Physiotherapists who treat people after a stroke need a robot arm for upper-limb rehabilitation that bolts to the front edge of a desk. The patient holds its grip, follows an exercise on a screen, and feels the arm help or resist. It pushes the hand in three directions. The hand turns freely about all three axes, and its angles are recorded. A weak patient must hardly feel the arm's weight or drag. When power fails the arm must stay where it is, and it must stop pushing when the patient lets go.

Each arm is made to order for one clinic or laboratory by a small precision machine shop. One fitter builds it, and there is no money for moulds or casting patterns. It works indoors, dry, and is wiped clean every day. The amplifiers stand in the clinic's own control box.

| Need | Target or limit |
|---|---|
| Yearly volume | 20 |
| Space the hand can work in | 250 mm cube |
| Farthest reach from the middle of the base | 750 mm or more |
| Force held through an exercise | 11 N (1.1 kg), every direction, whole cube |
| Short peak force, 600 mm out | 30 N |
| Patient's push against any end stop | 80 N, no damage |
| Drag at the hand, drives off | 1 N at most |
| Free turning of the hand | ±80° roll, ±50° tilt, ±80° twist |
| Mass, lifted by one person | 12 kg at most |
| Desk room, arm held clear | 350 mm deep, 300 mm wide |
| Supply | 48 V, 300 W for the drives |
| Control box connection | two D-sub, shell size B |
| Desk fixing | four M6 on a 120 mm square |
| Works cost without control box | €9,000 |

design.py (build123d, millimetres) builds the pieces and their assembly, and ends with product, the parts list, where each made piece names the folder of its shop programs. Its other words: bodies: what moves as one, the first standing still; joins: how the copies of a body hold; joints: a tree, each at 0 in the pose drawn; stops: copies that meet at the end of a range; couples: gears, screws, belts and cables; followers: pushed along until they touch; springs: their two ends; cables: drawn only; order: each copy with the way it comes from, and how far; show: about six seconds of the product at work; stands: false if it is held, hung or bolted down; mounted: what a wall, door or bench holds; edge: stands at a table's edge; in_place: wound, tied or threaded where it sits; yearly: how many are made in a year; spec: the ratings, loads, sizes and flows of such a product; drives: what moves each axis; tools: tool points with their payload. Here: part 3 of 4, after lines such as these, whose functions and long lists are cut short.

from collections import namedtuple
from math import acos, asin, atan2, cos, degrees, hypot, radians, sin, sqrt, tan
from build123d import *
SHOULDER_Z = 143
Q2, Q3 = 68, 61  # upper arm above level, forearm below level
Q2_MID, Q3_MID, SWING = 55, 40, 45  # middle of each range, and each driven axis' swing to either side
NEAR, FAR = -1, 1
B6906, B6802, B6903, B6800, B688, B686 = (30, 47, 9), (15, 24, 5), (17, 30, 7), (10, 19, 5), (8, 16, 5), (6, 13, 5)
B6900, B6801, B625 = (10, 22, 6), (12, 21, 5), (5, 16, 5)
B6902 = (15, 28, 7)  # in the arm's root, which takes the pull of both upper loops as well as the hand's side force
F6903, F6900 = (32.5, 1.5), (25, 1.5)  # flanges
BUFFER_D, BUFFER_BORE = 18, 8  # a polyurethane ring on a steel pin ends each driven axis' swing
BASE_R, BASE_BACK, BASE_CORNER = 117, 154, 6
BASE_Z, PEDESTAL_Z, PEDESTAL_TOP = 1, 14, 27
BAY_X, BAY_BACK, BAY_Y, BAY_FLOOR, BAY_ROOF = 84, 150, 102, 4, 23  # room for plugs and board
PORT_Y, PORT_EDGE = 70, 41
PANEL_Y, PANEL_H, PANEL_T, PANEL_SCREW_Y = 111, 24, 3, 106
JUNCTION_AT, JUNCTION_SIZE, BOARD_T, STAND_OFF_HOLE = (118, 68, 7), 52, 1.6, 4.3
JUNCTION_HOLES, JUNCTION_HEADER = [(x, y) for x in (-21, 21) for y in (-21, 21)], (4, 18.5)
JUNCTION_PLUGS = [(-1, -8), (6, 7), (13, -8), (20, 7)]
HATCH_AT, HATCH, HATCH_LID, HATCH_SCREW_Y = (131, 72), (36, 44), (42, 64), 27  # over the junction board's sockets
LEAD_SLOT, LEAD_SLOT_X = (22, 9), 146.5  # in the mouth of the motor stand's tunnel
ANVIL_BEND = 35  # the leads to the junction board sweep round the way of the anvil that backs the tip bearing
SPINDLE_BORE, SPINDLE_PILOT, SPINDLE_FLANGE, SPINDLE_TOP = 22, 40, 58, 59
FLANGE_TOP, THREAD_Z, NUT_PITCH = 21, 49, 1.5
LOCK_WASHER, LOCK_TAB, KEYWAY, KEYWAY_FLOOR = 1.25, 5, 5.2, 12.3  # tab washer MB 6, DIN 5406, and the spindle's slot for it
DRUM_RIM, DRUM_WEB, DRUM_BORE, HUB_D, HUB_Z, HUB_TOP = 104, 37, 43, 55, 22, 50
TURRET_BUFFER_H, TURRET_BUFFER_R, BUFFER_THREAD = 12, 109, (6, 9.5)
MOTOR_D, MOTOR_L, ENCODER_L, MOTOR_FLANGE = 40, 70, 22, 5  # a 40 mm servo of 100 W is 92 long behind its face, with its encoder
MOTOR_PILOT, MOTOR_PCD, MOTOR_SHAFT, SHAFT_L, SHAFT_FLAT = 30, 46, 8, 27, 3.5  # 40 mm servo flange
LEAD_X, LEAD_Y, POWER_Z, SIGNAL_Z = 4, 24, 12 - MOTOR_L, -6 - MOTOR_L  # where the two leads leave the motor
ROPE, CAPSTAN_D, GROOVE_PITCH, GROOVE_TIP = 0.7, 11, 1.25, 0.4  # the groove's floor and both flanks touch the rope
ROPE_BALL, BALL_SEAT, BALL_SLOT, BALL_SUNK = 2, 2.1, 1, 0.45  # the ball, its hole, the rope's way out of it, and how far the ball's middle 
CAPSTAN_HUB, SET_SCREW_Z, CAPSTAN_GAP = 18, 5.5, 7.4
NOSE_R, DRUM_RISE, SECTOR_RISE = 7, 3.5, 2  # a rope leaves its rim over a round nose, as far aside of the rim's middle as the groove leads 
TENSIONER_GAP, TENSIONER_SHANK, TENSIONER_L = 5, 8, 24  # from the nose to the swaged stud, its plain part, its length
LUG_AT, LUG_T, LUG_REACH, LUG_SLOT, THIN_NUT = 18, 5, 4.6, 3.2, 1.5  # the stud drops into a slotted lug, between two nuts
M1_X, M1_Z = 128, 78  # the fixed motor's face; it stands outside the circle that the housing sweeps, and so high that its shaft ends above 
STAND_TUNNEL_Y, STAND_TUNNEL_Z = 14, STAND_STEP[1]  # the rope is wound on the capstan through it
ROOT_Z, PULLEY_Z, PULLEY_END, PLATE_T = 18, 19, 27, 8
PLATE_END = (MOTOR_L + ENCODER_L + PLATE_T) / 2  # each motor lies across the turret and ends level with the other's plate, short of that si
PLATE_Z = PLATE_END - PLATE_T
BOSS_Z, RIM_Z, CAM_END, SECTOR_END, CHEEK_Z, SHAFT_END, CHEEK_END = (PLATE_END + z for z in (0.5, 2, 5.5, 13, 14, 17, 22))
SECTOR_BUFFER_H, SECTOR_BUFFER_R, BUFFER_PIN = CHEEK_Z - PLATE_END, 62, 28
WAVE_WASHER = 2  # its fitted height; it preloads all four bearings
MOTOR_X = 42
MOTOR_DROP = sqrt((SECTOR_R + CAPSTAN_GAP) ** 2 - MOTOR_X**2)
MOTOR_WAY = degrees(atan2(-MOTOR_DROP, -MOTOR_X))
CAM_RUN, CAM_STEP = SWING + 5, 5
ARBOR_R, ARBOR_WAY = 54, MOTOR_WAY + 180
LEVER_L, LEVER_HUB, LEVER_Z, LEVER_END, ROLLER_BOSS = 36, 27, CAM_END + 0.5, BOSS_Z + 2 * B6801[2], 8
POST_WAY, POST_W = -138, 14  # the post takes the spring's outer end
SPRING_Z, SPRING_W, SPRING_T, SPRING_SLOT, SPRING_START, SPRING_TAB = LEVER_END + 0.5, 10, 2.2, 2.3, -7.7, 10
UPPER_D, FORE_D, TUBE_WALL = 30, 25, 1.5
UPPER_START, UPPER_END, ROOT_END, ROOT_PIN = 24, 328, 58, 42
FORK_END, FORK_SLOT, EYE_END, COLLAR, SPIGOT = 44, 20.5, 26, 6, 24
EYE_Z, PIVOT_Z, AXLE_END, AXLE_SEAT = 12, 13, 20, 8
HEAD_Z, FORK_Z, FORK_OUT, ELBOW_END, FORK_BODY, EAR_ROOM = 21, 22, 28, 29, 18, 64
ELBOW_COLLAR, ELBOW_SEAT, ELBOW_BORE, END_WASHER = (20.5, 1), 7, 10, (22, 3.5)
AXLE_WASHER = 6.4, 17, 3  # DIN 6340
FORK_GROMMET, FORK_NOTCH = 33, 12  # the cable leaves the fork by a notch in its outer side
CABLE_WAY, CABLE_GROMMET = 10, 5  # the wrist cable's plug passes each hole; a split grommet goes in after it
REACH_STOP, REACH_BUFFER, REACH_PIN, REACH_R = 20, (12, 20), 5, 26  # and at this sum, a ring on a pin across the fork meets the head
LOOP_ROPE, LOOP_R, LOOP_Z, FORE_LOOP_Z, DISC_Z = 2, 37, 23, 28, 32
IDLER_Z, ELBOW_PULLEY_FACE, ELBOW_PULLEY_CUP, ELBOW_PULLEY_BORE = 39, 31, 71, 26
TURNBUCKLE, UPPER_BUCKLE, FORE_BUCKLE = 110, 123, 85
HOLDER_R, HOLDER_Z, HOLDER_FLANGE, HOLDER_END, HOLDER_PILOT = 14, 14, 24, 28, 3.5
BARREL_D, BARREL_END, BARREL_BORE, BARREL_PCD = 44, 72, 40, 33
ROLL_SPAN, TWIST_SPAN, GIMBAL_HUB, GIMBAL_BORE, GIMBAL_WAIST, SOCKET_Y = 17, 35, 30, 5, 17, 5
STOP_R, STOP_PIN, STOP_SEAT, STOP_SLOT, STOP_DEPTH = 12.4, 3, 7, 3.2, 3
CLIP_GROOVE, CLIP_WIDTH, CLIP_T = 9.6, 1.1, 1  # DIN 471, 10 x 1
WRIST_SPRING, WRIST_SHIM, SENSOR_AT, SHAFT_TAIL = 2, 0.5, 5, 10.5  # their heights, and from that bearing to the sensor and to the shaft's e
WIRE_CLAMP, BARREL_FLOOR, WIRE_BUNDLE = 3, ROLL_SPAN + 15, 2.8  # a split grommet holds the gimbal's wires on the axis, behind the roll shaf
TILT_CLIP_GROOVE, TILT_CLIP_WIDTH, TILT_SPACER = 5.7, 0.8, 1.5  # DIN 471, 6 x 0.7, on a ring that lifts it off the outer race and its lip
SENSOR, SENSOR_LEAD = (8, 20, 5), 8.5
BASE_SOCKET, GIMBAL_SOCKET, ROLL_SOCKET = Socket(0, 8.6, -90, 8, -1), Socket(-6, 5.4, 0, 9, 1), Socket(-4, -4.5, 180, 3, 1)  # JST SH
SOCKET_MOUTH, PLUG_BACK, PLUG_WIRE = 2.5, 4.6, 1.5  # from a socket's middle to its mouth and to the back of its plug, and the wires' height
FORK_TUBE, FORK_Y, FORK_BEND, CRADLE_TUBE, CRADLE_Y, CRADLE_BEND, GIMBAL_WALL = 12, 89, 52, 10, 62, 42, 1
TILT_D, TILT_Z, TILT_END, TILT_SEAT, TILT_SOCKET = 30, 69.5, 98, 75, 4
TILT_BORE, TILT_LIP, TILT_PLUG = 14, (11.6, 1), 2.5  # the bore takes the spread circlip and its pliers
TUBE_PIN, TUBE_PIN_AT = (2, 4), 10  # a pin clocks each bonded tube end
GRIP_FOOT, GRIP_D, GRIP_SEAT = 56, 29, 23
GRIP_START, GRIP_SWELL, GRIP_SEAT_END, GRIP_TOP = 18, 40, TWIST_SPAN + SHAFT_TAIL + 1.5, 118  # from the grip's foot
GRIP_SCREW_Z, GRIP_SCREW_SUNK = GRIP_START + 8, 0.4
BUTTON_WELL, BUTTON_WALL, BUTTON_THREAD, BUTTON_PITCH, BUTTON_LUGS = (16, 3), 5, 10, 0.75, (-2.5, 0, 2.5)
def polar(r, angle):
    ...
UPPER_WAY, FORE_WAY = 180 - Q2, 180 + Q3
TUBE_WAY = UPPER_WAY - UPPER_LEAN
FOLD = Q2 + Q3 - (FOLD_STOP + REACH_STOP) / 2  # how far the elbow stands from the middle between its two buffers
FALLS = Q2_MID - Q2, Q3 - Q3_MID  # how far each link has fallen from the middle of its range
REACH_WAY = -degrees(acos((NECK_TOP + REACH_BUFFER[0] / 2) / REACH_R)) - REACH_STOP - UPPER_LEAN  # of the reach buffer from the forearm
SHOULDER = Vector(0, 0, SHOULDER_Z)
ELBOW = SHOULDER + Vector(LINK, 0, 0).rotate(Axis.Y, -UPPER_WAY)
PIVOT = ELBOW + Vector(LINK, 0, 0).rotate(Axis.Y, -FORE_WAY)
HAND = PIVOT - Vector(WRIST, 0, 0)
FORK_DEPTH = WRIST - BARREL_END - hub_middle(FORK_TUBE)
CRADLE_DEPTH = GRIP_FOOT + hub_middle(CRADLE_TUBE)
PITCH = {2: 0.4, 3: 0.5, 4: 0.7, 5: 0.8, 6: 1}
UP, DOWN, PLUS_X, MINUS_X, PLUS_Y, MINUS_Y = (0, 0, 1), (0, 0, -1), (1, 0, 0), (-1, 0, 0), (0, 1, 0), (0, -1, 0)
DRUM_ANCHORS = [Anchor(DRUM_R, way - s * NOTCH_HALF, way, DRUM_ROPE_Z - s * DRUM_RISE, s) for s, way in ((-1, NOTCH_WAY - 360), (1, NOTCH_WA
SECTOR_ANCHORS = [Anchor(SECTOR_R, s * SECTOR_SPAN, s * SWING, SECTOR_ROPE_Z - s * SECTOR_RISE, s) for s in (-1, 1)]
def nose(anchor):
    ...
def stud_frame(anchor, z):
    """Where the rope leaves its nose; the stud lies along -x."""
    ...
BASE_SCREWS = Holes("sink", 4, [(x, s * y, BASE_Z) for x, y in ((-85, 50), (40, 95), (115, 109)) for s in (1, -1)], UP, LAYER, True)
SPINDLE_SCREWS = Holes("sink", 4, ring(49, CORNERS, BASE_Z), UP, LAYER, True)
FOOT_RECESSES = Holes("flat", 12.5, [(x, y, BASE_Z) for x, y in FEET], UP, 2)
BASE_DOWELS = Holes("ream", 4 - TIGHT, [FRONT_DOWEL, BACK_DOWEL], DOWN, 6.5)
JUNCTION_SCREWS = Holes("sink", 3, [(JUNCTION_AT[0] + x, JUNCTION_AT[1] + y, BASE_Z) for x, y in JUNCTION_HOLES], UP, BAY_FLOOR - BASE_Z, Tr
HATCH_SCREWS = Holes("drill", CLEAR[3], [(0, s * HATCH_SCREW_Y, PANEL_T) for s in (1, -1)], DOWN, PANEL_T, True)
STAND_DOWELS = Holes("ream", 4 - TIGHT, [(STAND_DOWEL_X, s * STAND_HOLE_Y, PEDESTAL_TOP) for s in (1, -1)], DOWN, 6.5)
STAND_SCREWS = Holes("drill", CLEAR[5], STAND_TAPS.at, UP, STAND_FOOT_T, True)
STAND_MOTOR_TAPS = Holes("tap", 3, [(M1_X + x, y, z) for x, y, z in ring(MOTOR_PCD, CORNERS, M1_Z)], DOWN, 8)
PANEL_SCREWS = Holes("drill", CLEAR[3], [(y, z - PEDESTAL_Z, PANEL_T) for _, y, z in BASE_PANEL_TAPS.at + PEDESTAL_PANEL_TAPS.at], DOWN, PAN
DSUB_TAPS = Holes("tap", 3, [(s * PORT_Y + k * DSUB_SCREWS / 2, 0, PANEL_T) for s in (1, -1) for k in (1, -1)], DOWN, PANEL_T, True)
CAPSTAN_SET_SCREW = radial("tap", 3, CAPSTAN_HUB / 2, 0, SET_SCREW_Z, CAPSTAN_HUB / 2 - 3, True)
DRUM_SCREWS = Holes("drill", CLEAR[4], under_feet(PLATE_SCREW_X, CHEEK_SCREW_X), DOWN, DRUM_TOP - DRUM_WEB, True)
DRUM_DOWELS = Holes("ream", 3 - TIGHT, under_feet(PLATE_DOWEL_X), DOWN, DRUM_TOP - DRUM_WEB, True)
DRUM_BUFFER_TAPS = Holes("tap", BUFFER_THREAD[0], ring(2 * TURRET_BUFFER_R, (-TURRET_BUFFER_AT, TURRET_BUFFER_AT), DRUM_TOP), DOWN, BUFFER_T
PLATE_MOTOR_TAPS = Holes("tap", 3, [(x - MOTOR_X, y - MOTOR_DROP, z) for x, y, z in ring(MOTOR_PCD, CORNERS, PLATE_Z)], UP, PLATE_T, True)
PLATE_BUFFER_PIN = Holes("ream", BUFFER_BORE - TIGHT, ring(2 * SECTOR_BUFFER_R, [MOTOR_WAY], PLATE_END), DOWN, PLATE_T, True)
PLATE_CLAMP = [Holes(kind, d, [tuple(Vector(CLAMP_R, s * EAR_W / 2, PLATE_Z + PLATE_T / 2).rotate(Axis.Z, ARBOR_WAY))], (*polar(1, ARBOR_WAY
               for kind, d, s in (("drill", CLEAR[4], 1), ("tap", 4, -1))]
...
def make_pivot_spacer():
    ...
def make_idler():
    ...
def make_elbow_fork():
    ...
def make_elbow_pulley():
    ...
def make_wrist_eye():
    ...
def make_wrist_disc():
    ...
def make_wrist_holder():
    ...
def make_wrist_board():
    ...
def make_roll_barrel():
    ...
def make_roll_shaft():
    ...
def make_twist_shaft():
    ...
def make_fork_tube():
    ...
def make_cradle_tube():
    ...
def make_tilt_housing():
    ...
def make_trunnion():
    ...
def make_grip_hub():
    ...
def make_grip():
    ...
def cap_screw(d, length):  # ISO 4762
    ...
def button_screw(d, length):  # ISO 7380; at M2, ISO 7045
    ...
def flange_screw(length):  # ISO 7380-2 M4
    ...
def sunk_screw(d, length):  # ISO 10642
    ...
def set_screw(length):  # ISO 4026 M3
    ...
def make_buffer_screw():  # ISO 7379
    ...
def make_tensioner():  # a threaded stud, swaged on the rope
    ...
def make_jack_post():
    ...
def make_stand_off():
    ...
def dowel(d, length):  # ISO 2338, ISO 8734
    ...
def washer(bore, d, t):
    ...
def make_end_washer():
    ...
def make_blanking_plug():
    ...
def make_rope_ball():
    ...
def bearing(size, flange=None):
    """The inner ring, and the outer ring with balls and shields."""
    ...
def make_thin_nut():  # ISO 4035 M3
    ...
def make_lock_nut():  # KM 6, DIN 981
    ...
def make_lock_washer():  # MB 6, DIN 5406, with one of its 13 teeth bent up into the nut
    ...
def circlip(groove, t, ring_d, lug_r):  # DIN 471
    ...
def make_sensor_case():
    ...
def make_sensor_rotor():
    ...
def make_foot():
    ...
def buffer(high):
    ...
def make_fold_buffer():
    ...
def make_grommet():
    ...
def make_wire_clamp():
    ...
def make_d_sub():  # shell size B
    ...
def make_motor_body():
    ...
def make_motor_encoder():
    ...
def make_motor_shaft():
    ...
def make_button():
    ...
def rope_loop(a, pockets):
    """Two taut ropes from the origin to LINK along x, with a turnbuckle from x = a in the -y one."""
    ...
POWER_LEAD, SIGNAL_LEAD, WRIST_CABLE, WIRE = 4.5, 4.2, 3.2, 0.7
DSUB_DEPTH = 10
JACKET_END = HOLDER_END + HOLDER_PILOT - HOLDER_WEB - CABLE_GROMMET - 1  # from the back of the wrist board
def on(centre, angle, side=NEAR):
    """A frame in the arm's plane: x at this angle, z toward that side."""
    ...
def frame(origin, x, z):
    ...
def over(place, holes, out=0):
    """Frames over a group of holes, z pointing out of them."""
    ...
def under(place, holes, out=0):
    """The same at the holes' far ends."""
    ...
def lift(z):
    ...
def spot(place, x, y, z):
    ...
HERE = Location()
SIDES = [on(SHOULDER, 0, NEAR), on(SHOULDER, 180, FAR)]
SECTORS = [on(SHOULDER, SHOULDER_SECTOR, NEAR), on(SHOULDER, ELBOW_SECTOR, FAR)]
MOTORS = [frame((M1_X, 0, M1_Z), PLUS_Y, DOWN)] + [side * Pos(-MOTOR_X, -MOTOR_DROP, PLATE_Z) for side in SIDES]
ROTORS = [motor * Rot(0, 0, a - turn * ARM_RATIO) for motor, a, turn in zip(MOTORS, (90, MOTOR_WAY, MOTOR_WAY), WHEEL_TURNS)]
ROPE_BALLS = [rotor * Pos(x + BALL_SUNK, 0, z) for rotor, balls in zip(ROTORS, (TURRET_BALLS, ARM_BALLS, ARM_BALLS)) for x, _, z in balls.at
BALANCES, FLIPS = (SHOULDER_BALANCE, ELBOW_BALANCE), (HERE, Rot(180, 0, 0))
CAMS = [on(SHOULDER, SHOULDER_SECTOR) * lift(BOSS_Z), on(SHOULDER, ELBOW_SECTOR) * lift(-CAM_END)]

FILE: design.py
LEVERS = [on(SHOULDER, way) * Pos(-ARBOR_R, 0) * Rot(0, 0, lever_angle(balance, fall)) * flip for way, balance, fall, flip in zip((MOTOR_WAY, -180 - MOTOR_WAY), BALANCES, FALLS, FLIPS)]
ARBORS = [place * Rot(0, 0, -side * POST_WAY) for place, side in zip(LEVERS, (NEAR, FAR))]
SPRINGS = [place * lift(SPRING_Z + SPRING_W / 2) * flip for place, flip in zip(ARBORS, FLIPS)]
LEVER_BEARINGS = [place * lift(BOSS_Z + k * B6801[2]) for place in LEVERS for k in (0, 1)]
ROLLERS = [place * Pos(LEVER_L, 0, BOSS_Z) for place in LEVERS]
WHEELS = [(HERE, DRUM_ANCHORS), *[(sector, SECTOR_ANCHORS) for sector in SECTORS]]
STUDS = [place * stud_frame(anchor, anchor.z) * frame((0, 0, 0), PLUS_Y, PLUS_X) for place, anchors in WHEELS for anchor in anchors]
TURRET_BUFFERS, SECTOR_BUFFERS = over(HERE, DRUM_BUFFER_TAPS), [over(side, PLATE_BUFFER_PIN)[0] for side in SIDES]
HATCH_PLACE = Pos(*HATCH_AT, PEDESTAL_TOP)
PANEL = frame((BASE_BACK, 0, PEDESTAL_Z), PLUS_Y, PLUS_X)
ROOT, HEAD = on(SHOULDER, TUBE_WAY), on(ELBOW, TUBE_WAY)
FORK, ELBOW_PULLEY, IDLER = on(ELBOW, FORE_WAY), on(ELBOW, FORE_WAY, FAR), on(ELBOW, 0)
EYE, HOLDER = on(PIVOT, Q3), on(PIVOT, 180)
BARREL = frame(PIVOT - Vector(BARREL_END, 0, 0), UP, PLUS_X)
WRIST_BOARD = frame(PIVOT - Vector(HOLDER_END + HOLDER_PILOT, 0, 0), PLUS_Y, MINUS_X)
GRIP = Pos(HAND - Vector(0, 0, GRIP_FOOT))
TILTS = [on(HAND, 0, side) for side in (NEAR, FAR)]
FORK_TUBES = [frame(HAND + Vector(FORK_DEPTH, 0, 0), (0, side, 0), (0, 0, side)) for side in (NEAR, FAR)]
CRADLE_TUBES = [frame(HAND - Vector(0, 0, CRADLE_DEPTH), (0, side, 0), (side, 0, 0)) for side in (NEAR, FAR)]
TRUNNIONS = [on(HAND, -90, side) for side in (NEAR, FAR)]
CABLE_GROMMETS = [over(place, holes, -sunk - CABLE_GROMMET)[0] for place, holes, sunk in ((ROOT, ROOT_WIRE_HOLE, 9), (HEAD, HEAD_HOLLOW[1], 7), (FORK, FORK_HOLLOW[1], FORK_HOLLOW[1].at[0][0] - FORK_GROMMET - CABLE_GROMMET),
                                                                                         (HOLDER, HOLDER_PLUG_WAY[1], HOLDER_PLUG_WAY[0].depth))]
TUBE_PINS = [p for place, holes in ((BARREL, hub_pins(FORK_TUBE)), (GRIP, hub_pins(CRADLE_TUBE)), *[(place, TRUNNION_PIN) for place in TRUNNIONS], *[(place, TILT_TUBE_PIN) for place in TILTS])
             for p in over(place, holes, -TUBE_PIN[1])]
SENSORS = [BARREL * lift(ROLL_SPAN + SENSOR_AT), TILTS[0] * lift(TILT_SEAT - SENSOR[2]), GRIP * lift(TWIST_SPAN + SENSOR_AT)]
STACK_ENDS = [BARREL * lift(ROLL_SPAN), GRIP * lift(TWIST_SPAN)]
REACH = FORK * Pos(*polar(REACH_R, REACH_WAY))
BUTTON = GRIP * lift(GRIP_TOP - BUTTON_WELL[1])
TURRET_BEARINGS = [lift(HUB_Z), lift(HUB_TOP - B6906[2])]
SHOULDER_BEARINGS = [SIDES[0] * lift(SECTOR_END - B6802[2]), SIDES[1] * lift(PULLEY_Z), SIDES[1] * lift(SECTOR_END - B6802[2])]
ROOT_BEARING = SIDES[1] * lift(PULLEY_Z - WAVE_WASHER - B6902[2])
TIP_BEARINGS = [MOTORS[0] * lift(TIP_Z)] + [motor * lift(CHEEK_Z - PLATE_Z) for motor in MOTORS[1:]]
ELBOW_BEARINGS = [on(ELBOW, 0, side) * lift(z - B6903[2]) for z in (HEAD_Z, ELBOW_END) for side in (NEAR, FAR)]
PIVOT_BEARINGS = [on(PIVOT, 0, side) * lift(PIVOT_Z - B6900[2]) for side in (NEAR, FAR)]
WRIST_BEARINGS = [place * lift(z) for place, span in ((BARREL, ROLL_SPAN), (GRIP, TWIST_SPAN)) for z in (0, span - B6800[2])]
TILT_BEARINGS = [place * lift(TILT_SEAT) for place in TILTS]

if __name__ == "__main__":
    turret_bearing, shoulder_bearing, tip_bearing, wrist_bearing, tilt_bearing, lever_bearing, roller = map(bearing, (B6906, B6802, B688, B6800, B686, B6801, B625))
    root_bearing, elbow_bearing, pivot_bearing = bearing(B6902), bearing(B6903, F6903), bearing(B6900, F6900)

    def placed(piece, places):
        return [place * piece for place in places]

    assembly = Compound(children=[
        make_base_plate(),  # Base plate-1
        make_pedestal(),  # Pedestal-1
        *placed(make_foot(), over(HERE, FOOT_RECESSES._replace(way=DOWN), FOOT_RECESSES.depth)),  # Foot
        *placed(sunk_screw(4, 20), over(HERE, BASE_SCREWS) + over(HERE, SPINDLE_SCREWS)),  # Base screw
        *placed(dowel(4, 12), over(HERE, BASE_DOWELS, -6) + over(HERE, STAND_DOWELS, -6)),  # Base dowel
        PANEL * make_connector_panel(),  # Connector panel-1
        *placed(button_screw(3, 10), over(PANEL, PANEL_SCREWS)),  # Panel screw
        PANEL * Pos(-PORT_Y, 0, PANEL_T) * make_d_sub(),  # Power connector-1
        PANEL * Pos(PORT_Y, 0, PANEL_T) * make_d_sub(),  # Signal connector-1
        *placed(make_jack_post(), over(PANEL, DSUB_TAPS, 1)),  # Jack post
        Pos(JUNCTION_AT) * make_junction_board(),  # Junction board-1
        *placed(make_stand_off(), [Pos(JUNCTION_AT) * Pos(p) for p in JUNCTION_HOLES]),  # Stand-off
        *placed(sunk_screw(3, 6), over(HERE, JUNCTION_SCREWS)),  # Junction screw
        HATCH_PLACE * make_hatch_lid(),  # Hatch lid-1
        *placed(button_screw(3, 8), over(HATCH_PLACE, HATCH_SCREWS)),  # Hatch screw
        Pos(LEAD_SLOT_X, 0, PEDESTAL_TOP - 4) * Rot(0, 0, 90) * make_grommet(),  # Grommet-1
        make_motor_stand(),  # Motor stand-1
        *placed(cap_screw(5, 16), under(HERE, STAND_SCREWS)),  # Stand screw
        *placed(make_motor_body(), MOTORS),  # Motor body
        *placed(make_motor_encoder(), MOTORS),  # Motor encoder
        *placed(make_motor_shaft(), ROTORS),  # Motor shaft
        *placed(cap_screw(3, 12), over(HERE, STAND_MOTOR_TAPS, MOTOR_FLANGE) + [p for side in SIDES for p in over(side, PLATE_MOTOR_TAPS, MOTOR_FLANGE)]),  # Motor screw
        ROTORS[0] * make_turret_capstan(),  # Turret capstan-1
        *placed(make_arm_capstan(), ROTORS[1:]),  # Arm capstan
        *placed(set_screw(5), [p for rotor in ROTORS for p in over(rotor, CAPSTAN_SET_SCREW, SHAFT_FLAT + 5 - CAPSTAN_HUB / 2)]),  # Capstan set screw
        *placed(make_rope_ball(), ROPE_BALLS),  # Rope ball
        *placed(tip_bearing[0], TIP_BEARINGS),  # Tip bearing inner
        *placed(tip_bearing[1], TIP_BEARINGS),  # Tip bearing outer
        make_spindle(),  # Spindle-1
        *placed(turret_bearing[0], TURRET_BEARINGS),  # Turret bearing inner
        *placed(turret_bearing[1], TURRET_BEARINGS),  # Turret bearing outer
        lift(HUB_Z + B6906[2]) * make_turret_spacer(),  # Turret spacer-1
        lift(HUB_TOP) * make_lock_washer(),  # Lock washer-1
        lift(HUB_TOP + LOCK_WASHER) * make_lock_nut(),  # Lock nut-1
        make_turret_drum(),  # Turret drum-1
        *placed(make_buffer_screw(), TURRET_BUFFERS),  # Buffer screw
        *placed(buffer(TURRET_BUFFER_H), TURRET_BUFFERS),  # Turret buffer
        *placed(make_motor_plate(), SIDES),  # Motor plate
        SIDES[0] * make_near_cheek(),  # Near cheek-1
        SIDES[0] * make_far_cheek(),  # Far cheek-1
        *placed(cap_screw(4, 16), under(HERE, DRUM_SCREWS)),  # Drum screw
        *placed(dowel(3, 10), over(HERE, DRUM_DOWELS, -DRUM_DOWELS.depth)),  # Drum dowel
        SIDES[0] * make_shoulder_shaft(),  # Shoulder shaft-1
        *placed(sunk_screw(5, 16), [side * lift(CHEEK_END) for side in SIDES]),  # Shaft screw
        *placed(washer(15, 21, 1), [side * lift(SECTOR_END) for side in SIDES]),  # Shim
        SIDES[1] * lift(PULLEY_Z - WAVE_WASHER) * washer(15.2, 20, WAVE_WASHER),  # Wave washer-1
        *placed(shoulder_bearing[0], SHOULDER_BEARINGS),  # Shoulder bearing inner
        *placed(shoulder_bearing[1], SHOULDER_BEARINGS),  # Shoulder bearing outer
        ROOT_BEARING * root_bearing[0],  # Root bearing inner-1
        ROOT_BEARING * root_bearing[1],  # Root bearing outer-1
        SIDES[0] * make_fixed_pulley(),  # Fixed pulley-1
        *placed(sunk_screw(4, 16), over(SIDES[0], PLATE_PULLEY_SCREWS)),  # Fixed pulley screw
        CAMS[0] * make_shoulder_cam(),  # Shoulder cam-1
        CAMS[1] * make_elbow_cam(),  # Elbow cam-1
        LEVERS[0] * make_shoulder_lever(),  # Shoulder lever-1
        LEVERS[1] * make_elbow_lever(),  # Elbow lever-1
        *placed(lever_bearing[0], LEVER_BEARINGS),  # Lever bearing inner
        *placed(lever_bearing[1], LEVER_BEARINGS),  # Lever bearing outer
        *placed(dowel(B625[0], LEVER_END - BOSS_Z), ROLLERS),  # Roller pin
        *placed(roller[0], ROLLERS),  # Roller bearing inner
        *placed(roller[1], ROLLERS),  # Roller bearing outer
        *placed(make_spring_arbor(), ARBORS),  # Spring arbor
        *placed(washer(B6801[0], 16, BOSS_Z - PLATE_END), [place * lift(PLATE_END) for place in ARBORS]),  # Arbor shim
        *placed(cap_screw(4, 25), [over(side, PLATE_CLAMP[0])[0] for side in SIDES]),  # Clamp screw
        SPRINGS[0] * make_shoulder_spring(),  # Shoulder spring-1

        SPRINGS[1] * make_elbow_spring(),  # Elbow spring-1
        *placed(dowel(BUFFER_BORE, BUFFER_PIN), [place * lift(0.5 - PLATE_T) for place in SECTOR_BUFFERS]),  # Buffer pin
        *placed(buffer(SECTOR_BUFFER_H), SECTOR_BUFFERS),  # Sector buffer
        SIDES[0] * make_near_housing(),  # Near housing-1
        SIDES[0] * make_far_housing(),  # Far housing-1
        *placed(button_screw(4, 10), [p for side in (NEAR, FAR) for h in housing_screws(side) for p in over(SIDES[0], h)]),  # Housing screw
        *placed(make_sector(), SECTORS),  # Sector
        *placed(sunk_screw(3, 20), [p for sector in SECTORS for p in over(sector, SECTOR_SCREWS)]),  # Sector screw
        *placed(dowel(4, 18), [p for sector in SECTORS for p in over(sector, SECTOR_DOWELS, -18.2)]),  # Sector dowel
        *placed(make_tensioner(), [place * lift(-TENSIONER_GAP - TENSIONER_SHANK) for place in STUDS]),  # Tensioner
        *placed(make_thin_nut(), [place * lift(z) for place in STUDS for z in (-LUG_AT, -LUG_AT - LUG_T - THIN_NUT)]),  # Tensioner nut
        ROOT * make_arm_root(),  # Arm root-1
        ROOT * make_upper_tube(),  # Upper tube-1
        HEAD * make_elbow_head(),  # Elbow head-1
        *placed(washer(WRIST_CABLE, CABLE_WAY, CABLE_GROMMET), CABLE_GROMMETS),  # Cable grommet
        ROOT * Pos(ROOT_PIN, 0, 0.5 - ROOT_Z) * dowel(4, 2 * ROOT_Z - 1),  # Root pin-1
        ROOT * Pos(UPPER_END - SPIGOT / 2, 0, -UPPER_D / 2) * dowel(3, UPPER_D),  # Head pin-1
        SECTORS[1] * make_drive_pulley(),  # Drive pulley-1
        on(SHOULDER, UPPER_WAY) * lift(-LOOP_Z) * rope_loop(UPPER_BUCKLE, (180 + FOLD, FOLD)),  # Drive loop-1
        on(SHOULDER, UPPER_WAY) * lift(LOOP_Z) * rope_loop(UPPER_BUCKLE, (180 + Q2 - Q2_MID, Q2 - Q2_MID)),  # Upper levelling loop-1
        FORK * lift(FORE_LOOP_Z) * rope_loop(FORE_BUCKLE, (180 + Q3_MID - Q3, Q3_MID - Q3)),  # Lower levelling loop-1
        IDLER * make_idler(),  # Idler-1
        IDLER * make_elbow_axle(),  # Elbow axle-1
        HOLDER * make_axle(),  # Axle-1
        *placed(washer(B6903[0], 24, FORK_Z - HEAD_Z), [on(ELBOW, 0, side) * lift(HEAD_Z) for side in (NEAR, FAR)]),  # Elbow shim
        *placed(make_axle_spacer(), [on(PIVOT, 0, side) * lift(PIVOT_Z) for side in (NEAR, FAR)]),  # Axle spacer
        IDLER * lift(B6903[2] - HEAD_Z) * make_elbow_spacer(),  # Elbow spacer-1
        HOLDER * lift(B6900[2] - PIVOT_Z) * make_pivot_spacer(),  # Pivot spacer-1
        on(ELBOW, 0, FAR) * lift(ELBOW_END) * make_end_washer(),  # End washer-1
        on(ELBOW, 0, FAR) * lift(ELBOW_END + END_WASHER[1]) * sunk_screw(5, 16),  # End screw-1
        on(PIVOT, 0, FAR) * lift(AXLE_END) * washer(*AXLE_WASHER),  # Axle washer-1
        on(PIVOT, 0, FAR) * lift(AXLE_END + AXLE_WASHER[2]) * button_screw(6, 12),  # Axle screw-1
        *placed(elbow_bearing[0], ELBOW_BEARINGS),  # Elbow bearing inner
        *placed(elbow_bearing[1], ELBOW_BEARINGS),  # Elbow bearing outer
        FORK * make_elbow_fork(),  # Elbow fork-1
        over(FORK, FOLD_TAP)[0] * make_fold_buffer(),  # Fold buffer-1
        REACH * lift(0.5 - FORK_OUT) * dowel(REACH_PIN, 2 * FORK_OUT - 1),  # Reach pin-1
        REACH * lift(-REACH_BUFFER[1] / 2) * washer(REACH_PIN, *REACH_BUFFER),  # Reach buffer-1
        ELBOW_PULLEY * make_elbow_pulley(),  # Elbow pulley-1
        *placed(flange_screw(10), over(FORK, FORK_TAPS, ELBOW_PULLEY_FACE - FORK_OUT)),  # Elbow pulley screw
        FORK * make_forearm_tube(),  # Forearm tube-1
        *placed(dowel(3, 24), [p for h in FORE_TUBE_PINS for p in over(FORK, h, -FORE_D + 0.5)]),  # Forearm pin
        EYE * make_wrist_eye(),  # Wrist eye-1
        *placed(pivot_bearing[0], PIVOT_BEARINGS),  # Pivot bearing inner
        *placed(pivot_bearing[1], PIVOT_BEARINGS),  # Pivot bearing outer
        *placed(wrist_bearing[0], WRIST_BEARINGS),  # Wrist bearing inner
        *placed(wrist_bearing[1], WRIST_BEARINGS),  # Wrist bearing outer
        HOLDER * make_wrist_disc(),  # Wrist disc-1
        HOLDER * make_wrist_holder(),  # Wrist holder-1
        *placed(flange_screw(12), over(HOLDER, WRIST_DISC_TAPS, AXLE_END - HOLDER_Z)),  # Wrist disc screw
        WRIST_BOARD * make_wrist_board(),  # Wrist board-1
        *placed(button_screw(2, 6), over(HOLDER, HOLDER_BOARD_TAPS, BOARD_T)),  # Wrist board screw
        BARREL * make_roll_barrel(),  # Roll barrel-1
        *placed(cap_screw(3, 25), under(HOLDER, HOLDER_SCREWS)),  # Barrel screw
        BARREL * make_roll_shaft(),  # Roll shaft-1
        *placed(washer(10.2, 14, WRIST_SPRING), STACK_ENDS),  # Wrist wave washer
        *placed(washer(B6800[0], 16, WRIST_SHIM), [place * lift(WRIST_SPRING) for place in STACK_ENDS]),  # Wrist shim
        *placed(circlip(CLIP_GROOVE, CLIP_T, 13.2, 1.4), [place * lift(WRIST_SPRING + WRIST_SHIM) for place in STACK_ENDS]),  # Circlip
        BARREL * lift(BARREL_FLOOR - WIRE_CLAMP) * make_wire_clamp(),  # Wire clamp-1
        *placed(dowel(STOP_PIN, 10), over(BARREL, STOP_PIN_HOLE, -STOP_SEAT) + over(GRIP, STOP_PIN_HOLE, -STOP_SEAT) + [over(place, TILT_PIN_HOLES, -STOP_SEAT)[k] for k, place in enumerate(TILTS)]),  # Stop pin
        *placed(make_sensor_case(), SENSORS),  # Sensor case
        *placed(make_sensor_rotor(), SENSORS),  # Sensor rotor
        *placed(make_fork_tube(), FORK_TUBES),  # Fork tube
        *placed(make_tilt_housing(), TILTS),  # Tilt housing
        *placed(tilt_bearing[0], TILT_BEARINGS),  # Tilt bearing inner
        *placed(tilt_bearing[1], TILT_BEARINGS),  # Tilt bearing outer
        *placed(make_trunnion(), TRUNNIONS),  # Trunnion
        *placed(washer(B686[0] + 0.1, 8, TILT_SPACER), [place * lift(B686[2]) for place in TILT_BEARINGS]),  # Tilt spacer
        *placed(circlip(TILT_CLIP_GROOVE, 0.7, 8.2, 1.2), [place * lift(TILT_CLIP) * Rot(0, 0, 90) for place in TILTS]),  # Tilt circlip
        *placed(make_blanking_plug(), [place * lift(TILT_END - TILT_PLUG) for place in TILTS]),  # Blanking plug
        *placed(dowel(*TUBE_PIN), TUBE_PINS),  # Tube pin
        *placed(make_cradle_tube(), CRADLE_TUBES),  # Cradle tube
        GRIP * make_twist_shaft(),  # Twist shaft-1
        GRIP * make_grip_hub(),  # Grip hub-1
        GRIP * make_grip(),  # Grip-1
        *placed(sunk_screw(3, 6), [p for h in GRIP_SCREWS for p in over(GRIP, h, -GRIP_SCREW_SUNK)]),  # Grip screw
        BUTTON * make_button(),  # Enable button-1
    ])


def n(piece, *numbers):
    """The names of a piece's copies."""
    return [f"{piece}-{k}" for k in numbers]


def upto(piece, first, last):
    return n(piece, *range(first, last + 1))


def rings(name, k):
    return [f"{name} bearing inner-{k}", f"{name} bearing outer-{k}"]


def made(name, material, finish, **more):
    return name, {"folder": name.lower().replace(" ", "_"), "material": material, "finish": finish, **more}


def bought(name, what, **more):
    return name, {"bought": what, **more}


def thread(male, d, pitch, z0, z1):
    return [{"male": male, "d": d, "pitch": pitch, "from": [0, 0, z0], "to": [0, 0, z1]}]


def joint(name, on_body, moves, at, axis, **more):
    return {"name": name, "type": "hinge", "on": on_body, "moves": moves, "at": list(at), "axis": list(axis), **more}


def lever_range(balance, fall):
    """All that its cam can give it, from where it stands."""
    angles = [lever_angle(balance, f) - lever_angle(balance, fall) for f in range(-CAM_RUN, CAM_RUN + 1, CAM_STEP)]
    return [round(min(angles) - 0.5), round(max(angles) + 0.5)]


def put(copies, way=None, travel=30):
    return {"put": [copies] if isinstance(copies, str) else copies, **({"from": list(way), "travel": travel} if way else {})}


def group(name, steps, way, travel):
    return [{"group": name, "steps": steps}, put("@" + name, way, travel)]


def along(place, way=UP):
    return [round(v, 5) for v in spot(place, *way) - place.position]


def cable(d, finish, *corners):
    """A cable along straights through corners (body, point), bent at 3.1 diameters, or at the radius given third."""
    points = [Vector(c[1]) for c in corners]
    ways = [(b - a).normalized() for a, b in zip(points, points[1:])]
    through = [(corners[0][0], points[0], ways[0])]
    for corner, point, before, after in zip(corners[1:], points[1:], ways, ways[1:]):
        radius, half = corner[2] if len(corner) > 2 else 3.1 * d, radians(before.get_angle(after)) / 2
        middle = point + (after - before).normalized() * radius * (1 / cos(half) - 1) if half > 0.2 else None
        reach = max(radius * tan(half), 1)
        through += [(corner[0], point - before * reach, before), *[(corner[0], middle, (before + after).normalized())] * (half > 0.2), (corner[0], point + after * reach, after)]
    through.append((corners[-1][0], points[-1], ways[-1]))
    return {"d": d, "finish": finish, "through": [[body, [round(v, 2) for v in p], [round(v, 4) for v in way]] for body, p, way in through]}


def capstan_ropes(place, anchors, apart, d, turns, wheel, mount, rotor, turn):
    """Two prestretched tungsten ropes, 0.7 mm, 7x49, 750 N, set to 100 N, or 120 N on the turret: each from a stud over its nose, along the rim and round the capstan, which lies at x = apart, to its ball."""
    r, middle, ropes = anchors[0].r, (anchors[0].z + anchors[1].z) / 2, []
    lie, centre, drum = r + ROPE / 2, Vector(apart, 0, middle), d / 2
    leave, spun, lead = degrees(acos((lie + drum) / centre.X)), -turn * lie / drum, GROOVE_PITCH / 360
    for anchor in (a._replace(nose=a.nose + turn, way=a.way + turn) for a in anchors):
        s, steps = anchor.hand, int(abs(anchor.nose) / 12) + 2
        first, ball = s * (180 + leave), spun + s * turns * 360
        last, wraps = ball - s * 28, int(abs(ball - first) / 60)
        run = [(wheel, spot(stud_frame(anchor, anchor.z), -TENSIONER_GAP - TENSIONER_SHANK / 2, 0, 0), (*polar(1, anchor.way), 0))]
        run += [(wheel, Vector(*nose(anchor), anchor.z) + Vector(*polar(NOSE_R + ROPE / 2, a)), (*polar(1, a - s * 90), 0)) for a in (anchor.way + s * 90, (anchor.way + s * 90 + anchor.nose) / 2)]
        for k in range(steps + 1):
            a = anchor.nose + (s * leave - anchor.nose) * k / steps
            z = middle + s * max(s * lead * (first - spun - (a - s * leave) * lie / drum), s * (anchor.z - middle))
            run.append((wheel if k < steps else mount, Vector(*polar(lie, a), z), (*polar(1, a - s * 90), 0)))
        run += [(mount if k < wraps else rotor, centre + Vector(*polar(drum, t), (t - spun) * lead), (*polar(1, t + s * 90), s * 0.03)) for k in range(wraps + 1) for t in [first + (last - first) * k / wraps]]
        run.append((rotor, centre + Vector(*polar(drum - BALL_SUNK, ball), s * turns * GROOVE_PITCH), (*polar(1, ball + s * 90), 0)))
        ropes.append({"d": ROPE, "finish": "steel", "through": [[body, [round(v, 2) for v in spot(place, *p)], along(place, way)] for body, p, way in run]})
    return ropes


def down_spindle(x, y, lane):
    return [("turret", (x, y, SPINDLE_TOP + 6)), ("base", (0, lane, 7.5))]


def to_junction(plug, lane):
    x, y, z = Vector(JUNCTION_AT) + Vector(*JUNCTION_PLUGS[plug], BOARD_T)
    return [("base", (x, lane, z + 2.6), ANVIL_BEND), ("base", (x, PORT_EDGE + 5, z + 2.6)), ("base", (x, y, z + 4.5))]


def to_power(x, lane, pin):
    y = pin - PORT_Y
    return [("base", (x, lane, 7.5)), ("base", (x, y, 12)), ("base", (BASE_BACK + PANEL_T - DSUB_DEPTH, y, 13))]


def motor_leads(k, body):
    """Where a motor's power lead and its encoder lead leave it."""
    return [(body, spot(MOTORS[k], x, LEAD_Y, z)) for x, z in ((-LEAD_X, POWER_Z), (LEAD_X, SIGNAL_Z))]


def through_pedestal(y):
    """A lead of the fixed motor comes down behind the stand, and bends in under its top to the grommet."""
    return [("base", (M1_X + LEAD_Y, y, STAND_TUNNEL_Z)), ("base", (LEAD_SLOT_X, y, PEDESTAL_TOP + 3)), ("base", (LEAD_SLOT_X, y, 7.5))]


def turret_motor_cables(k, lanes, x, pin, plug):
    (power, signal), s, z = motor_leads(k, "turret"), (NEAR, FAR)[k - 1], SHOULDER_Z - MOTOR_DROP + LEAD_Y
    return [cable(POWER_LEAD, "black rubber", power, ("turret", (s * (MOTOR_X + LEAD_X), s * 12, z)), ("turret", (s * 4, s * 8, z)), *down_spindle(s * 4, s * 5, lanes[0]), *to_power(x, lanes[0], pin)),
            cable(SIGNAL_LEAD, "grey plastic", signal, ("turret", (s * (MOTOR_X - LEAD_X), -s * 10, z)), ("turret", (s * 5, -s * 6, z)), *down_spindle(s * 5, -s * 4, lanes[1]), *to_junction(plug, lanes[1]))]


def through_fork(side, z, pin):
    """From a tilt housing along the fork's tube and into the roll shaft."""
    return [("fork", HAND + Vector(FORK_DEPTH, side * FORK_Y, z), FORK_BEND), ("fork", HAND + Vector(FORK_DEPTH, pin, z))]


def over_board(x, y, high, *bend):
    return ("holder", spot(WRIST_BOARD, x, y, BOARD_T + high), *bend)


def into_plug(socket, pin, straight):
    """A wire's last straight, which begins so far behind the plug."""
    place = Pos(socket.x, socket.y) * Rot(0, 0, socket.way)
    return [over_board(*spot(place, x, pin - (socket.pins - 1) / 2, PLUG_WIRE if socket.side > 0 else -BOARD_T - PLUG_WIRE)) for x in (PLUG_BACK + straight, SOCKET_MOUTH)]


def to_gimbal_plug(pin):
    """Straight along the roll shaft, where it twists, through the clamp, and by a slack loop over the board to its pin."""
    u, v = (0.7 * (k - 1) for k in divmod(pin, 3))
    tail = BARREL_L - HOLDER_PILOT - BOARD_T - ROLL_SPAN - SHAFT_TAIL
    loop = [over_board(u, v, tail + 5), over_board(u, v, 3.1 - u, 3.3), over_board(10 + v, v - 7, 3.1 - u, 4), over_board(16.5 - v, v - 2, 3.1 - u, 4), over_board(13.5 - v, GIMBAL_SOCKET.y - v, 2.8 - u, 4)]
    return loop + into_plug(GIMBAL_SOCKET, pin, 2)


def to_roll_plug(pin):
    out = 0.7 * (1 - pin)
    return [over_board(0, -SENSOR_LEAD - out, 4.2), over_board(-13.5 - out, -10 - out, 4), over_board(-17 - out, ROLL_SOCKET.y - out, 2.7), *into_plug(ROLL_SOCKET, 2 - pin, 2)]


def wrist_cable_cores():
    """The jacket ends just past the grommet that grips it; the cores fan out in the holder's bore."""
    return [cable(WIRE, "grey plastic", *[over_board(*polar(0.9, 180 + (-1) ** pin * 22.5 * (pin + 0.5)), high) for high in (-JACKET_END - BOARD_T, 1 - JACKET_END - BOARD_T)], *into_plug(BASE_SOCKET, pin, 3))
            for pin in range(BASE_SOCKET.pins)]


def through_cradle(side, z):
    """From the twist shaft along the cradle's tube and out through a trunnion."""
    low = HAND - Vector(0, 0, CRADLE_DEPTH)
    return [("cradle", low + Vector(0, side * 0.9, 0)), ("cradle", low + Vector(0, side * CRADLE_Y, 0), CRADLE_BEND), ("cradle", HAND + Vector(0, side * CRADLE_Y, 0)), ("fork", HAND + Vector(0, side * FORK_Y, z))]


def three_wires(ends, *corners):
    """A potentiometer's supply, return and wiper, side by side, and then each by its own way to its pin."""
    return [cable(WIRE, f"{colour} plastic", *[(body, at + aside * 0.45, *bend) for body, at, *bend in corners], *end) for (colour, aside), end in zip(CORES.items(), ends)]


def button_wires():
    """The changeover contact's three cores."""
    run = [("grip", spot(GRIP, 0, 0.9, 62)), *through_cradle(FAR, 0), *through_fork(FAR, 0, 0.9)]
    return [cable(WIRE, f"{colour} plastic", *[("grip", spot(BUTTON, x, 0, z)) for z in (-19, -28)], *[(body, at + aside * 0.45, *bend) for body, at, *bend in run], *to_gimbal_plug(pin))
            for pin, x, (colour, aside) in zip((6, 7, 8), BUTTON_LUGS, CORES.items())]


def slack_in_forearm():
    """The wrist cable lies in waves in the tube, and draws from them as the wrist levels."""
    return [("forearm", spot(EYE, 105 + 30 * k, -8 * (-1) ** k, 0)) for k in range(6)]


CORES = {"red": Vector(1, 0, -1), "black": Vector(-1, 1, 0), "white": Vector(0, -1, 1)}
ALU, ALU_HARD, ALU_SHEET, STAINLESS, CAM_STEEL = "aluminium 6061-T6", "aluminium 7075-T6", "aluminium 5052-H32", "stainless steel 303", "wear steel 450 HB"
BLUE, DEEP_BLUE, DISC_BLUE, BLACK = "#1560e0 anodised", "#0f34a8 anodised", "#3b82c4 anodised", "#14161c anodised"
MOTOR = f"brushless servo motor 48 V 100 W, 0.318 N m rated, 0.955 N m peak, 40 mm flange, {MOTOR_L + ENCODER_L} long, with 2000-count encoder, Hall sensors and keyed sockets"
POTENTIOMETER = "hollow-shaft potentiometer 10 kOhm 5 V, 20 x 5 with a locating lug, D-bore 8"
BEARINGS = {"Turret": ("ball bearing 6906-2Z 30x47x9", 17, 33), "Elbow": ("flanged ball bearing F6903-2Z 17x30x7", 6, 13), "Pivot": ("flanged ball bearing F6900-2Z 10x22x6", 3, 8)}
RATED, PEAK, MOTOR_SPEED = 0.318, 0.955, 3000 * 6  # N m, and degrees a second
SPRING_COPIES, CAM_COPIES, LEVER_COPIES = ([f"{axis} {piece}-1" for axis in ("Shoulder", "Elbow")] for piece in ("spring", "cam", "lever"))
LEVER_BODIES, ROLLER_BODIES = ([f"{axis} {piece}" for axis in ("shoulder", "elbow")] for piece in ("lever", "roller"))
M1_POWER, M1_SIGNAL = motor_leads(0, "base")
TUBE_OUT, FORE_OUT = along(ROOT, PLUS_X), along(FORK, PLUS_X)


def motor_steps(k, capstan):
    return [put([f"Motor body-{k}", f"Motor encoder-{k}", f"Motor shaft-{k}"]), put(capstan, along(ROTORS[k - 1]), 40), put(f"Capstan set screw-{k}", along(ROTORS[k - 1], PLUS_X), 12),
            put(n("Rope ball", 2 * k - 1, 2 * k), along(ROTORS[k - 1], MINUS_X), 8)]


def plate_steps(k):
    out, back = (0, (NEAR, FAR)[k - 1], 0), (0, (FAR, NEAR)[k - 1], 0)
    pulley = [put("Fixed pulley-1", back), put(upto("Fixed pulley screw", 1, 3), out)] if k == 1 else []
    return [put(f"Motor plate-{k}"), *pulley, *group(f"motor {k + 1}", motor_steps(k + 1, f"Arm capstan-{k}"), back, 40), put(upto("Motor screw", 4 * k + 1, 4 * k + 4), back, 105),
            put(f"Buffer pin-{k}", out), put(f"Sector buffer-{k}", out)]


def tensioner_steps(k, rise):
    """A rope's stud drops into its lug with both nuts on."""
    inward = along(STUDS[k - 1], DOWN)
    return group(f"tensioner {k}", [put(f"Tensioner-{k}"), put(f"Tensioner nut-{2 * k - 1}", inward, 16), put(f"Tensioner nut-{2 * k}", inward, 10)], rise, 20)


def side_steps(k, cheek_name, bearing_number):
    """The spring goes in slack; its arbor is turned until the link floats, and clamped. The rope is wound before the cheek covers its capstan."""
    out, back = (0, (NEAR, FAR)[k - 1], 0), (0, (FAR, NEAR)[k - 1], 0)
    sector = [put(f"Sector-{k}"), put(rings("Shoulder", bearing_number), out), put(n("Sector dowel", 2 * k - 1, 2 * k), back)]
    lever = [put(LEVER_COPIES[k - 1]), put(rings("Lever", 2 * k - 1), back), put(rings("Lever", 2 * k), out), put(f"Roller pin-{k}", back), put(rings("Roller", k), back), put(f"Spring arbor-{k}", out), put(f"Arbor shim-{k}", back)]
    return [put(CAM_COPIES[k - 1], out), *group(f"sector {k}", sector, out, 40), put(upto("Sector screw", 4 * k - 3, 4 * k), out), *tensioner_steps(2 * k + 1, out), *tensioner_steps(2 * k + 2, out),
            *group(f"lever {k}", lever, out, 40), put(SPRING_COPIES[k - 1], out), put(f"Clamp screw-{k}", along(over(SIDES[k - 1], PLATE_CLAMP[0])[0])),
            put(f"Shim-{k}", out), *group(f"cheek {k}", [put(cheek_name), put(rings("Tip", k + 1), back)], out, 40), put(f"Shaft screw-{k}", out)]


def tilt_steps(k):
    out, back = (0, (NEAR, FAR)[k - 1], 0), (0, (FAR, NEAR)[k - 1], 0)
    sensor = [put(["Sensor case-2", "Sensor rotor-2"], back)] if k == 1 else []
    return [*group(f"tilt housing {k}", [put(f"Tilt housing-{k}"), put(rings("Tilt", k), back), *sensor, put(f"Stop pin-{k + 2}", back)], out, 30),
            put(f"Tilt spacer-{k}", out), put(f"Tilt circlip-{k}", out), put(f"Blanking plug-{k}", out)]


def grommet_step(k):
    return put(f"Cable grommet-{k}", along(CABLE_GROMMETS[k - 1], DOWN), 20 if k == 3 else 35)


def stack_steps(k, way):
    return [put(f"{name}-{k}", way, 40) for name in ("Wrist wave washer", "Wrist shim", "Circlip")]


UPPER_ARM_STEPS = [put("Arm root-1"), put(rings("Root", 1), PLUS_Y), put("Upper tube-1", TUBE_OUT, 50), put("Root pin-1", MINUS_Y, 45), put("Elbow head-1", TUBE_OUT, 40), put("Head pin-1", MINUS_Y, 40),
                   grommet_step(1), grommet_step(2), put(rings("Elbow", 1), MINUS_Y), put("Elbow spacer-1", PLUS_Y, 45), put(rings("Elbow", 2), PLUS_Y)]
TURRET_STEPS = [
    put("Turret drum-1"), put(rings("Turret", 1), DOWN), put("Turret spacer-1", UP), put(rings("Turret", 2), UP), put("Spindle-1", DOWN, 50), put("Lock washer-1", UP), put("Lock nut-1", UP),
    *tensioner_steps(1, UP), *tensioner_steps(2, UP),
    *group("near plate", plate_steps(1), UP, 40), put(n("Drum dowel", 1, 2), DOWN), put(n("Drum screw", 1, 2), DOWN),
    *group("upper arm", UPPER_ARM_STEPS, PLUS_Y, 125), put("Shoulder shaft-1", PLUS_Y, 155), put("Wave washer-1", PLUS_Y, 60),
    *group("drive pulley", [put("Drive pulley-1"), put(rings("Shoulder", 2), MINUS_Y)], PLUS_Y, 60),
    *group("far plate", plate_steps(2), PLUS_Y, 170), put(n("Drum dowel", 3, 4), DOWN), put(n("Drum screw", 3, 4), DOWN),
    *side_steps(1, "Near cheek-1", 1), *side_steps(2, "Far cheek-1", 3), put(upto("Drum screw", 5, 10), DOWN),
]
FOREARM_STEPS = [put("Elbow fork-1"), put("Fold buffer-1", along(over(FORK, FOLD_TAP)[0]), 12), put("Reach buffer-1", along(FORK, MINUS_Y), 15), put("Reach pin-1", MINUS_Y, 60),
                 put("Forearm tube-1", FORE_OUT, 40), put("Wrist eye-1", FORE_OUT, 40), grommet_step(3),
                 put(n("Forearm pin", 1, 2), MINUS_Y, 40), put(rings("Pivot", 1), MINUS_Y), put("Pivot spacer-1", PLUS_Y), put(rings("Pivot", 2), PLUS_Y)]
CRADLE_STEPS = [
    put("Twist shaft-1"), put("Stop pin-2", UP), put("Cradle tube-1", MINUS_Y), put("Cradle tube-2", PLUS_Y), put(n("Trunnion", 1, 2), UP),
    put(n("Tube pin", 3, 4), DOWN, 10), put("Tube pin-5", PLUS_Y, 10), put("Tube pin-6", MINUS_Y, 10),
    *group("grip hub", [put("Grip hub-1"), put(rings("Wrist", 3), DOWN), put(rings("Wrist", 4), UP)], UP, 60), *stack_steps(2, UP), put(["Sensor case-3", "Sensor rotor-3"], UP),
    *group("grip", [put("Grip-1"), put("Enable button-1", UP, 40)], UP, 40), put("Grip screw-1", PLUS_Y, 10), put("Grip screw-2", MINUS_Y, 10), *tilt_steps(1), *tilt_steps(2),
]
ROLL_STEPS = [put("Roll shaft-1"), put("Stop pin-1", PLUS_X), put("Fork tube-1", MINUS_Y), put("Fork tube-2", PLUS_Y), put(n("Tube pin", 1, 2), MINUS_X, 10)]
WRIST_STEPS = [
    put("Roll barrel-1"), put(rings("Wrist", 1), MINUS_X), put(rings("Wrist", 2), PLUS_X, 40), *group("roll shaft", ROLL_STEPS, MINUS_X, 40),
    *stack_steps(1, PLUS_X), put(["Sensor case-1", "Sensor rotor-1"], PLUS_X), put("Wire clamp-1", PLUS_X),
    *group("holder", [put("Wrist holder-1"), put("Wrist board-1", MINUS_X), put(n("Wrist board screw", 1, 2), MINUS_X), grommet_step(4)], PLUS_X, 30), put(upto("Barrel screw", 1, 4), PLUS_X, 70),
    *group("cradle", CRADLE_STEPS, MINUS_X, 30), put("Tube pin-7", MINUS_Y, 10), put("Tube pin-8", PLUS_Y, 10),
]

product = {
    "name": "Force-feedback arm",
    "yearly": 20,
    "pieces": dict([
        *[made(name, ALU, BLUE) for name in ("Base plate", "Pedestal", "Motor stand", "Turret drum", "Upper tube", "Forearm tube", "Arm root", "Elbow fork", "Wrist eye", "Fork tube", "Cradle tube")],
        made("Grip", ALU, BLUE, threads=thread(False, BUTTON_THREAD, BUTTON_PITCH, GRIP_TOP - BUTTON_WELL[1], GRIP_TOP - BUTTON_WELL[1] - BUTTON_WALL)),
        *[made(name, ALU, DEEP_BLUE) for name in ("Elbow head", "Elbow pulley", "Grip hub")],
        *[made(name, ALU, DISC_BLUE) for name in ("Idler", "Wrist disc")],
        *[made(name, ALU, BLACK) for name in ("Wrist holder", "Roll barrel", "Tilt housing")],
        *[made(name, ALU, "aluminium") for name in ("Motor plate", "Near cheek", "Far cheek", "Fixed pulley", "Drive pulley", "Sector", "Shoulder lever", "Elbow lever")],
        *[made(name, ALU_HARD, DEEP_BLUE) for name in ("Roll shaft", "Twist shaft", "Trunnion")],
        *[made(name, STAINLESS, "stainless steel") for name in ("Shoulder shaft", "Turret capstan", "Arm capstan", "Axle", "Axle spacer", "Pivot spacer", "Turret spacer", "Spring arbor")],
        *[made(name, ALU_HARD, "aluminium") for name in ("Elbow axle", "Elbow spacer")],

        made("Spindle", STAINLESS, "stainless steel", threads=thread(True, B6906[0], NUT_PITCH, THREAD_Z, SPINDLE_TOP)),
        *[made(name, "spring steel", "blackened steel") for name in ("Shoulder spring", "Elbow spring")],
        *[made(name, CAM_STEEL, "blackened steel") for name in ("Shoulder cam", "Elbow cam")],
        *[made(name, "PA12", "#1258d0 paint") for name in ("Near housing", "Far housing")],
        *[made(name, "FR4", "green plastic") for name in ("Junction board", "Wrist board")],
        made("Connector panel", ALU_SHEET, BLACK),
        made("Hatch lid", ALU_SHEET, BLUE),
        bought("Motor body", MOTOR, finish=BLACK, material="steel", grams=405),
        bought("Motor encoder", MOTOR, finish="black plastic", material="plastic", grams=70),
        bought("Motor shaft", MOTOR, finish="steel", material="steel", grams=22),
        bought("Sensor case", POTENTIOMETER, finish="black plastic", material="plastic", grams=3),
        bought("Sensor rotor", POTENTIOMETER, finish="white plastic", material="plastic", grams=1),
        bought("Enable button", "momentary changeover push button switch M10x0.75, 24 V 50 mA", finish="black plastic", material="plastic", grams=3, threads=thread(True, BUTTON_THREAD, BUTTON_PITCH, 0, -6)),
        bought("Power connector", "D-sub 25 panel plug, 7.5 A a pin, 48 V", finish="steel", material="steel", grams=14),
        bought("Signal connector", "D-sub HD 44 panel socket, 5 V", finish="steel", material="steel", grams=14),
        bought("Grommet", "two-cable grommet 22 x 9", finish="black rubber", material="rubber", grams=1),
        bought("Cable grommet", f"split cable grommet {CABLE_WAY} x {CABLE_GROMMET}, gripping a {WRIST_CABLE} cable", finish="black rubber", material="rubber"),
        bought("Wire clamp", f"split multi-wire grommet {SENSOR[1]} x {WIRE_CLAMP}, gripping nine and three {WIRE} wires", finish="black rubber", material="rubber"),
        bought("Blanking plug", f"push-in blanking plug {TILT_BORE}", finish="black plastic", material="plastic"),
        bought("Foot", "FOOT 12x3"),
        *[bought(f"{name} bearing {part}", what, finish="steel", material="steel", grams=grams) for name, (what, *masses) in BEARINGS.items() for part, grams in zip(("inner", "outer"), masses)],
        *[bought(f"{name} bearing {part}", f"BEARING {number}") for name, number in (("Shoulder", 6802), ("Root", 6902), ("Tip", 688), ("Wrist", 6800), ("Tilt", 686), ("Lever", 6801), ("Roller", 625)) for part in ("inner", "outer")],
        bought("Lock nut", "slotted lock nut KM 6, DIN 981, M30x1.5", finish="blackened steel", material="steel", threads=thread(False, B6906[0], NUT_PITCH, 0, 7)),
        bought("Lock washer", "tab lock washer MB 6, DIN 5406", finish="steel", material="steel"),
        bought("Elbow shim", "shim ring DIN 988 17x24x1", finish="steel", material="steel"),
        bought("Wrist shim", "shim ring DIN 988 10x16x0.5", finish="steel", material="steel"),
        bought("Tilt spacer", "precision spacer ring 6 x 8 x 1.5", finish="stainless steel", material="stainless steel"),
        bought("End washer", "countersunk shaft end washer 22 x 3.5 for M5", finish="blackened steel", material="steel"),
        bought("Shim", "shim ring DIN 988 15x21x1", finish="steel", material="steel"),
        bought("Arbor shim", "shim ring 12x16x0.5", finish="steel", material="steel"),
        bought("Axle washer", "hardened heavy washer DIN 6340, 6.4 x 17 x 3", finish="blackened steel", material="steel"),
        bought("Wrist wave washer", "nested wave spring washer 10.2 x 14, 3.6 high when free, 80 N at 2", finish="stainless steel", material="spring steel", grams=0.4),
        bought("Wave washer", "wave spring washer 15.2 x 20, 3.6 high when free, 80 N at 2", finish="blackened steel", material="spring steel", grams=0.5),
        *[bought(name, f"circlip DIN 471 {size}", finish="blackened steel", material="spring steel", flexible=True) for name, size in (("Circlip", "10x1"), ("Tilt circlip", "6x0.7"))],
        *[bought(f"{name} buffer", f"polyurethane buffer ring 90 Shore A, {BUFFER_BORE} x {BUFFER_D} x {high}", finish="black rubber", material="rubber") for name, high in (("Turret", TURRET_BUFFER_H), ("Sector", SECTOR_BUFFER_H))],
        bought("Fold buffer", "polyurethane stud buffer 90 Shore A, 15 x 8, M4x6", finish="black rubber", material="rubber", grams=3, threads=thread(True, 4, PITCH[4], 0, -6)),
        bought("Reach buffer", f"polyurethane buffer ring 90 Shore A, {REACH_PIN} x {REACH_BUFFER[0]} x {REACH_BUFFER[1]}", finish="black rubber", material="rubber"),
        bought("Reach pin", "hardened dowel pin ISO 8734 5x55", finish="steel", material="bearing steel 100Cr6"),
        bought("Buffer screw", "shoulder screw ISO 7379 8x12, M6", finish="blackened steel", material="steel", threads=thread(True, 6, PITCH[6], 0, -BUFFER_THREAD[1])),
        bought("Tensioner", "threaded stud terminal M3, swaged on 0.7 mm wire rope", finish="stainless steel", material="stainless steel", threads=thread(True, 3, PITCH[3], 0, TENSIONER_SHANK - TENSIONER_L)),
        bought("Rope ball", "ball terminal 2 mm, swaged on 0.7 mm wire rope, holds 250 N", finish="stainless steel", material="stainless steel"),
        *[bought(name, f"flanged button head screw ISO 7380-2 M4x{length}, 10.9, tightened to 2.5 N m", finish="blackened steel", material="steel", threads=thread(True, 4, PITCH[4], 0, -length))
          for name, length in (("Elbow pulley screw", 10), ("Wrist disc screw", 12))],
        bought("Housing screw", "ISO7380 M4x10", finish="stainless steel"),
        bought("Tube pin", "spring pin ISO 8752 2x4", finish="blackened steel", material="spring steel"),
        bought("Jack post", "D-sub jack post, 4-40 UNC socket on an M3 stud", finish="steel", material="steel", threads=thread(True, 3, PITCH[3], 0, -PANEL_T - 1)),
        bought("Stand-off", "knurled broaching stand-off for circuit boards, M3, 3 high", finish="steel", material="steel", threads=thread(False, 3, PITCH[3], 1.5, BAY_FLOOR - JUNCTION_AT[2])),
        bought("Stop pin", "hardened dowel pin ISO 8734 3x10", finish="steel", material="bearing steel 100Cr6"),
        *[bought(name, f"prestretched stainless wire rope loop 2 mm 7x19, 2900 N, in two runs with four swaged balls that hold 2300 N and an M3 turnbuckle with lock nuts, set to {newtons} N",
                 finish="stainless steel", material="stainless steel", flexible=True, grams=27) for name, newtons in (("Drive loop", 250), ("Upper levelling loop", 130), ("Lower levelling loop", 130))],
        *[bought(name, what) for name, what in {
            "Base screw": "ISO10642 M4x20", "Panel screw": "ISO7380 M3x10", "Junction screw": "ISO10642 M3x6", "Stand screw": "ISO4762 M5x16", "Motor screw": "ISO4762 M3x12", "Capstan set screw": "ISO4026 M3x5",
            "Drum screw": "ISO4762 M4x16", "Shaft screw": "ISO10642 M5x16", "Fixed pulley screw": "ISO10642 M4x16", "Clamp screw": "ISO4762 M4x25",
            "Sector screw": "ISO10642 M3x20", "Tensioner nut": "ISO4035 M3", "Axle screw": "ISO7380 M6x12", "End screw": "ISO10642 M5x16",
            "Wrist board screw": "ISO7045 M2x6", "Barrel screw": "ISO4762 M3x25", "Grip screw": "ISO10642 M3x6", "Base dowel": "ISO2338 4x12", "Drum dowel": "ISO2338 3x10",
            "Sector dowel": "ISO2338 4x18", "Root pin": "ISO2338 4x35", "Head pin": "ISO2338 3x30", "Forearm pin": "ISO2338 3x24",
            "Buffer pin": "ISO2338 8x28", "Roller pin": "ISO2338 5x10", "Hatch screw": "ISO7380 M3x8"}.items()],
    ]),
    "bodies": {
        "base": ["Base plate-1"],
        "turret rotor": ["Motor shaft-1", "Turret capstan-1", "Capstan set screw-1", *n("Rope ball", 1, 2), "Tip bearing inner-1"],
        "shoulder rotor": ["Motor shaft-2", "Arm capstan-1", "Capstan set screw-2", *n("Rope ball", 3, 4), "Tip bearing inner-2"],
        "elbow rotor": ["Motor shaft-3", "Arm capstan-2", "Capstan set screw-3", *n("Rope ball", 5, 6), "Tip bearing inner-3"],
        "turret": ["Turret drum-1", *n("Turret bearing outer", 1, 2), *n("Buffer screw", 1, 2), *n("Turret buffer", 1, 2), *n("Motor plate", 1, 2), "Near cheek-1", "Far cheek-1", *upto("Drum screw", 1, 10), *upto("Drum dowel", 1, 4),
                   *n("Motor body", 2, 3), *n("Motor encoder", 2, 3), *upto("Motor screw", 5, 12), *n("Tip bearing outer", 2, 3), "Shoulder shaft-1", *n("Shaft screw", 1, 2), *n("Shim", 1, 2), "Wave washer-1",
                   *upto("Shoulder bearing inner", 1, 3), "Root bearing inner-1", "Fixed pulley-1", *upto("Fixed pulley screw", 1, 3), *n("Spring arbor", 1, 2), *n("Arbor shim", 1, 2), *n("Clamp screw", 1, 2), *upto("Lever bearing inner", 1, 4), *SPRING_COPIES,
                   *n("Buffer pin", 1, 2), *n("Sector buffer", 1, 2), "Near housing-1", "Far housing-1", *upto("Housing screw", 1, 6), *n("Tensioner", 1, 2), *upto("Tensioner nut", 1, 4)],
        "upper arm": ["Arm root-1", "Upper tube-1", "Elbow head-1", *n("Cable grommet", 1, 2), "Root pin-1", "Head pin-1", "Sector-1", "Shoulder cam-1", *upto("Sector screw", 1, 4), *n("Sector dowel", 1, 2), *n("Tensioner", 3, 4),
                      *upto("Tensioner nut", 5, 8), "Shoulder bearing outer-1", "Root bearing outer-1", *n("Elbow bearing outer", 1, 2), "Drive loop-1", "Upper levelling loop-1"],
        "elbow wheel": ["Drive pulley-1", "Sector-2", "Elbow cam-1", *upto("Sector screw", 5, 8), *n("Sector dowel", 3, 4), *n("Tensioner", 5, 6), *upto("Tensioner nut", 9, 12), *n("Shoulder bearing outer", 2, 3)],
        **{body: [LEVER_COPIES[k - 1], *n("Lever bearing outer", 2 * k - 1, 2 * k), f"Roller pin-{k}", f"Roller bearing inner-{k}"] for k, body in enumerate(LEVER_BODIES, 1)},
        **{body: [f"Roller bearing outer-{k}"] for k, body in enumerate(ROLLER_BODIES, 1)},
        "idler": ["Idler-1", "Elbow axle-1", *n("Elbow shim", 1, 2), "Elbow spacer-1", "End washer-1", "End screw-1", *upto("Elbow bearing inner", 1, 4)],
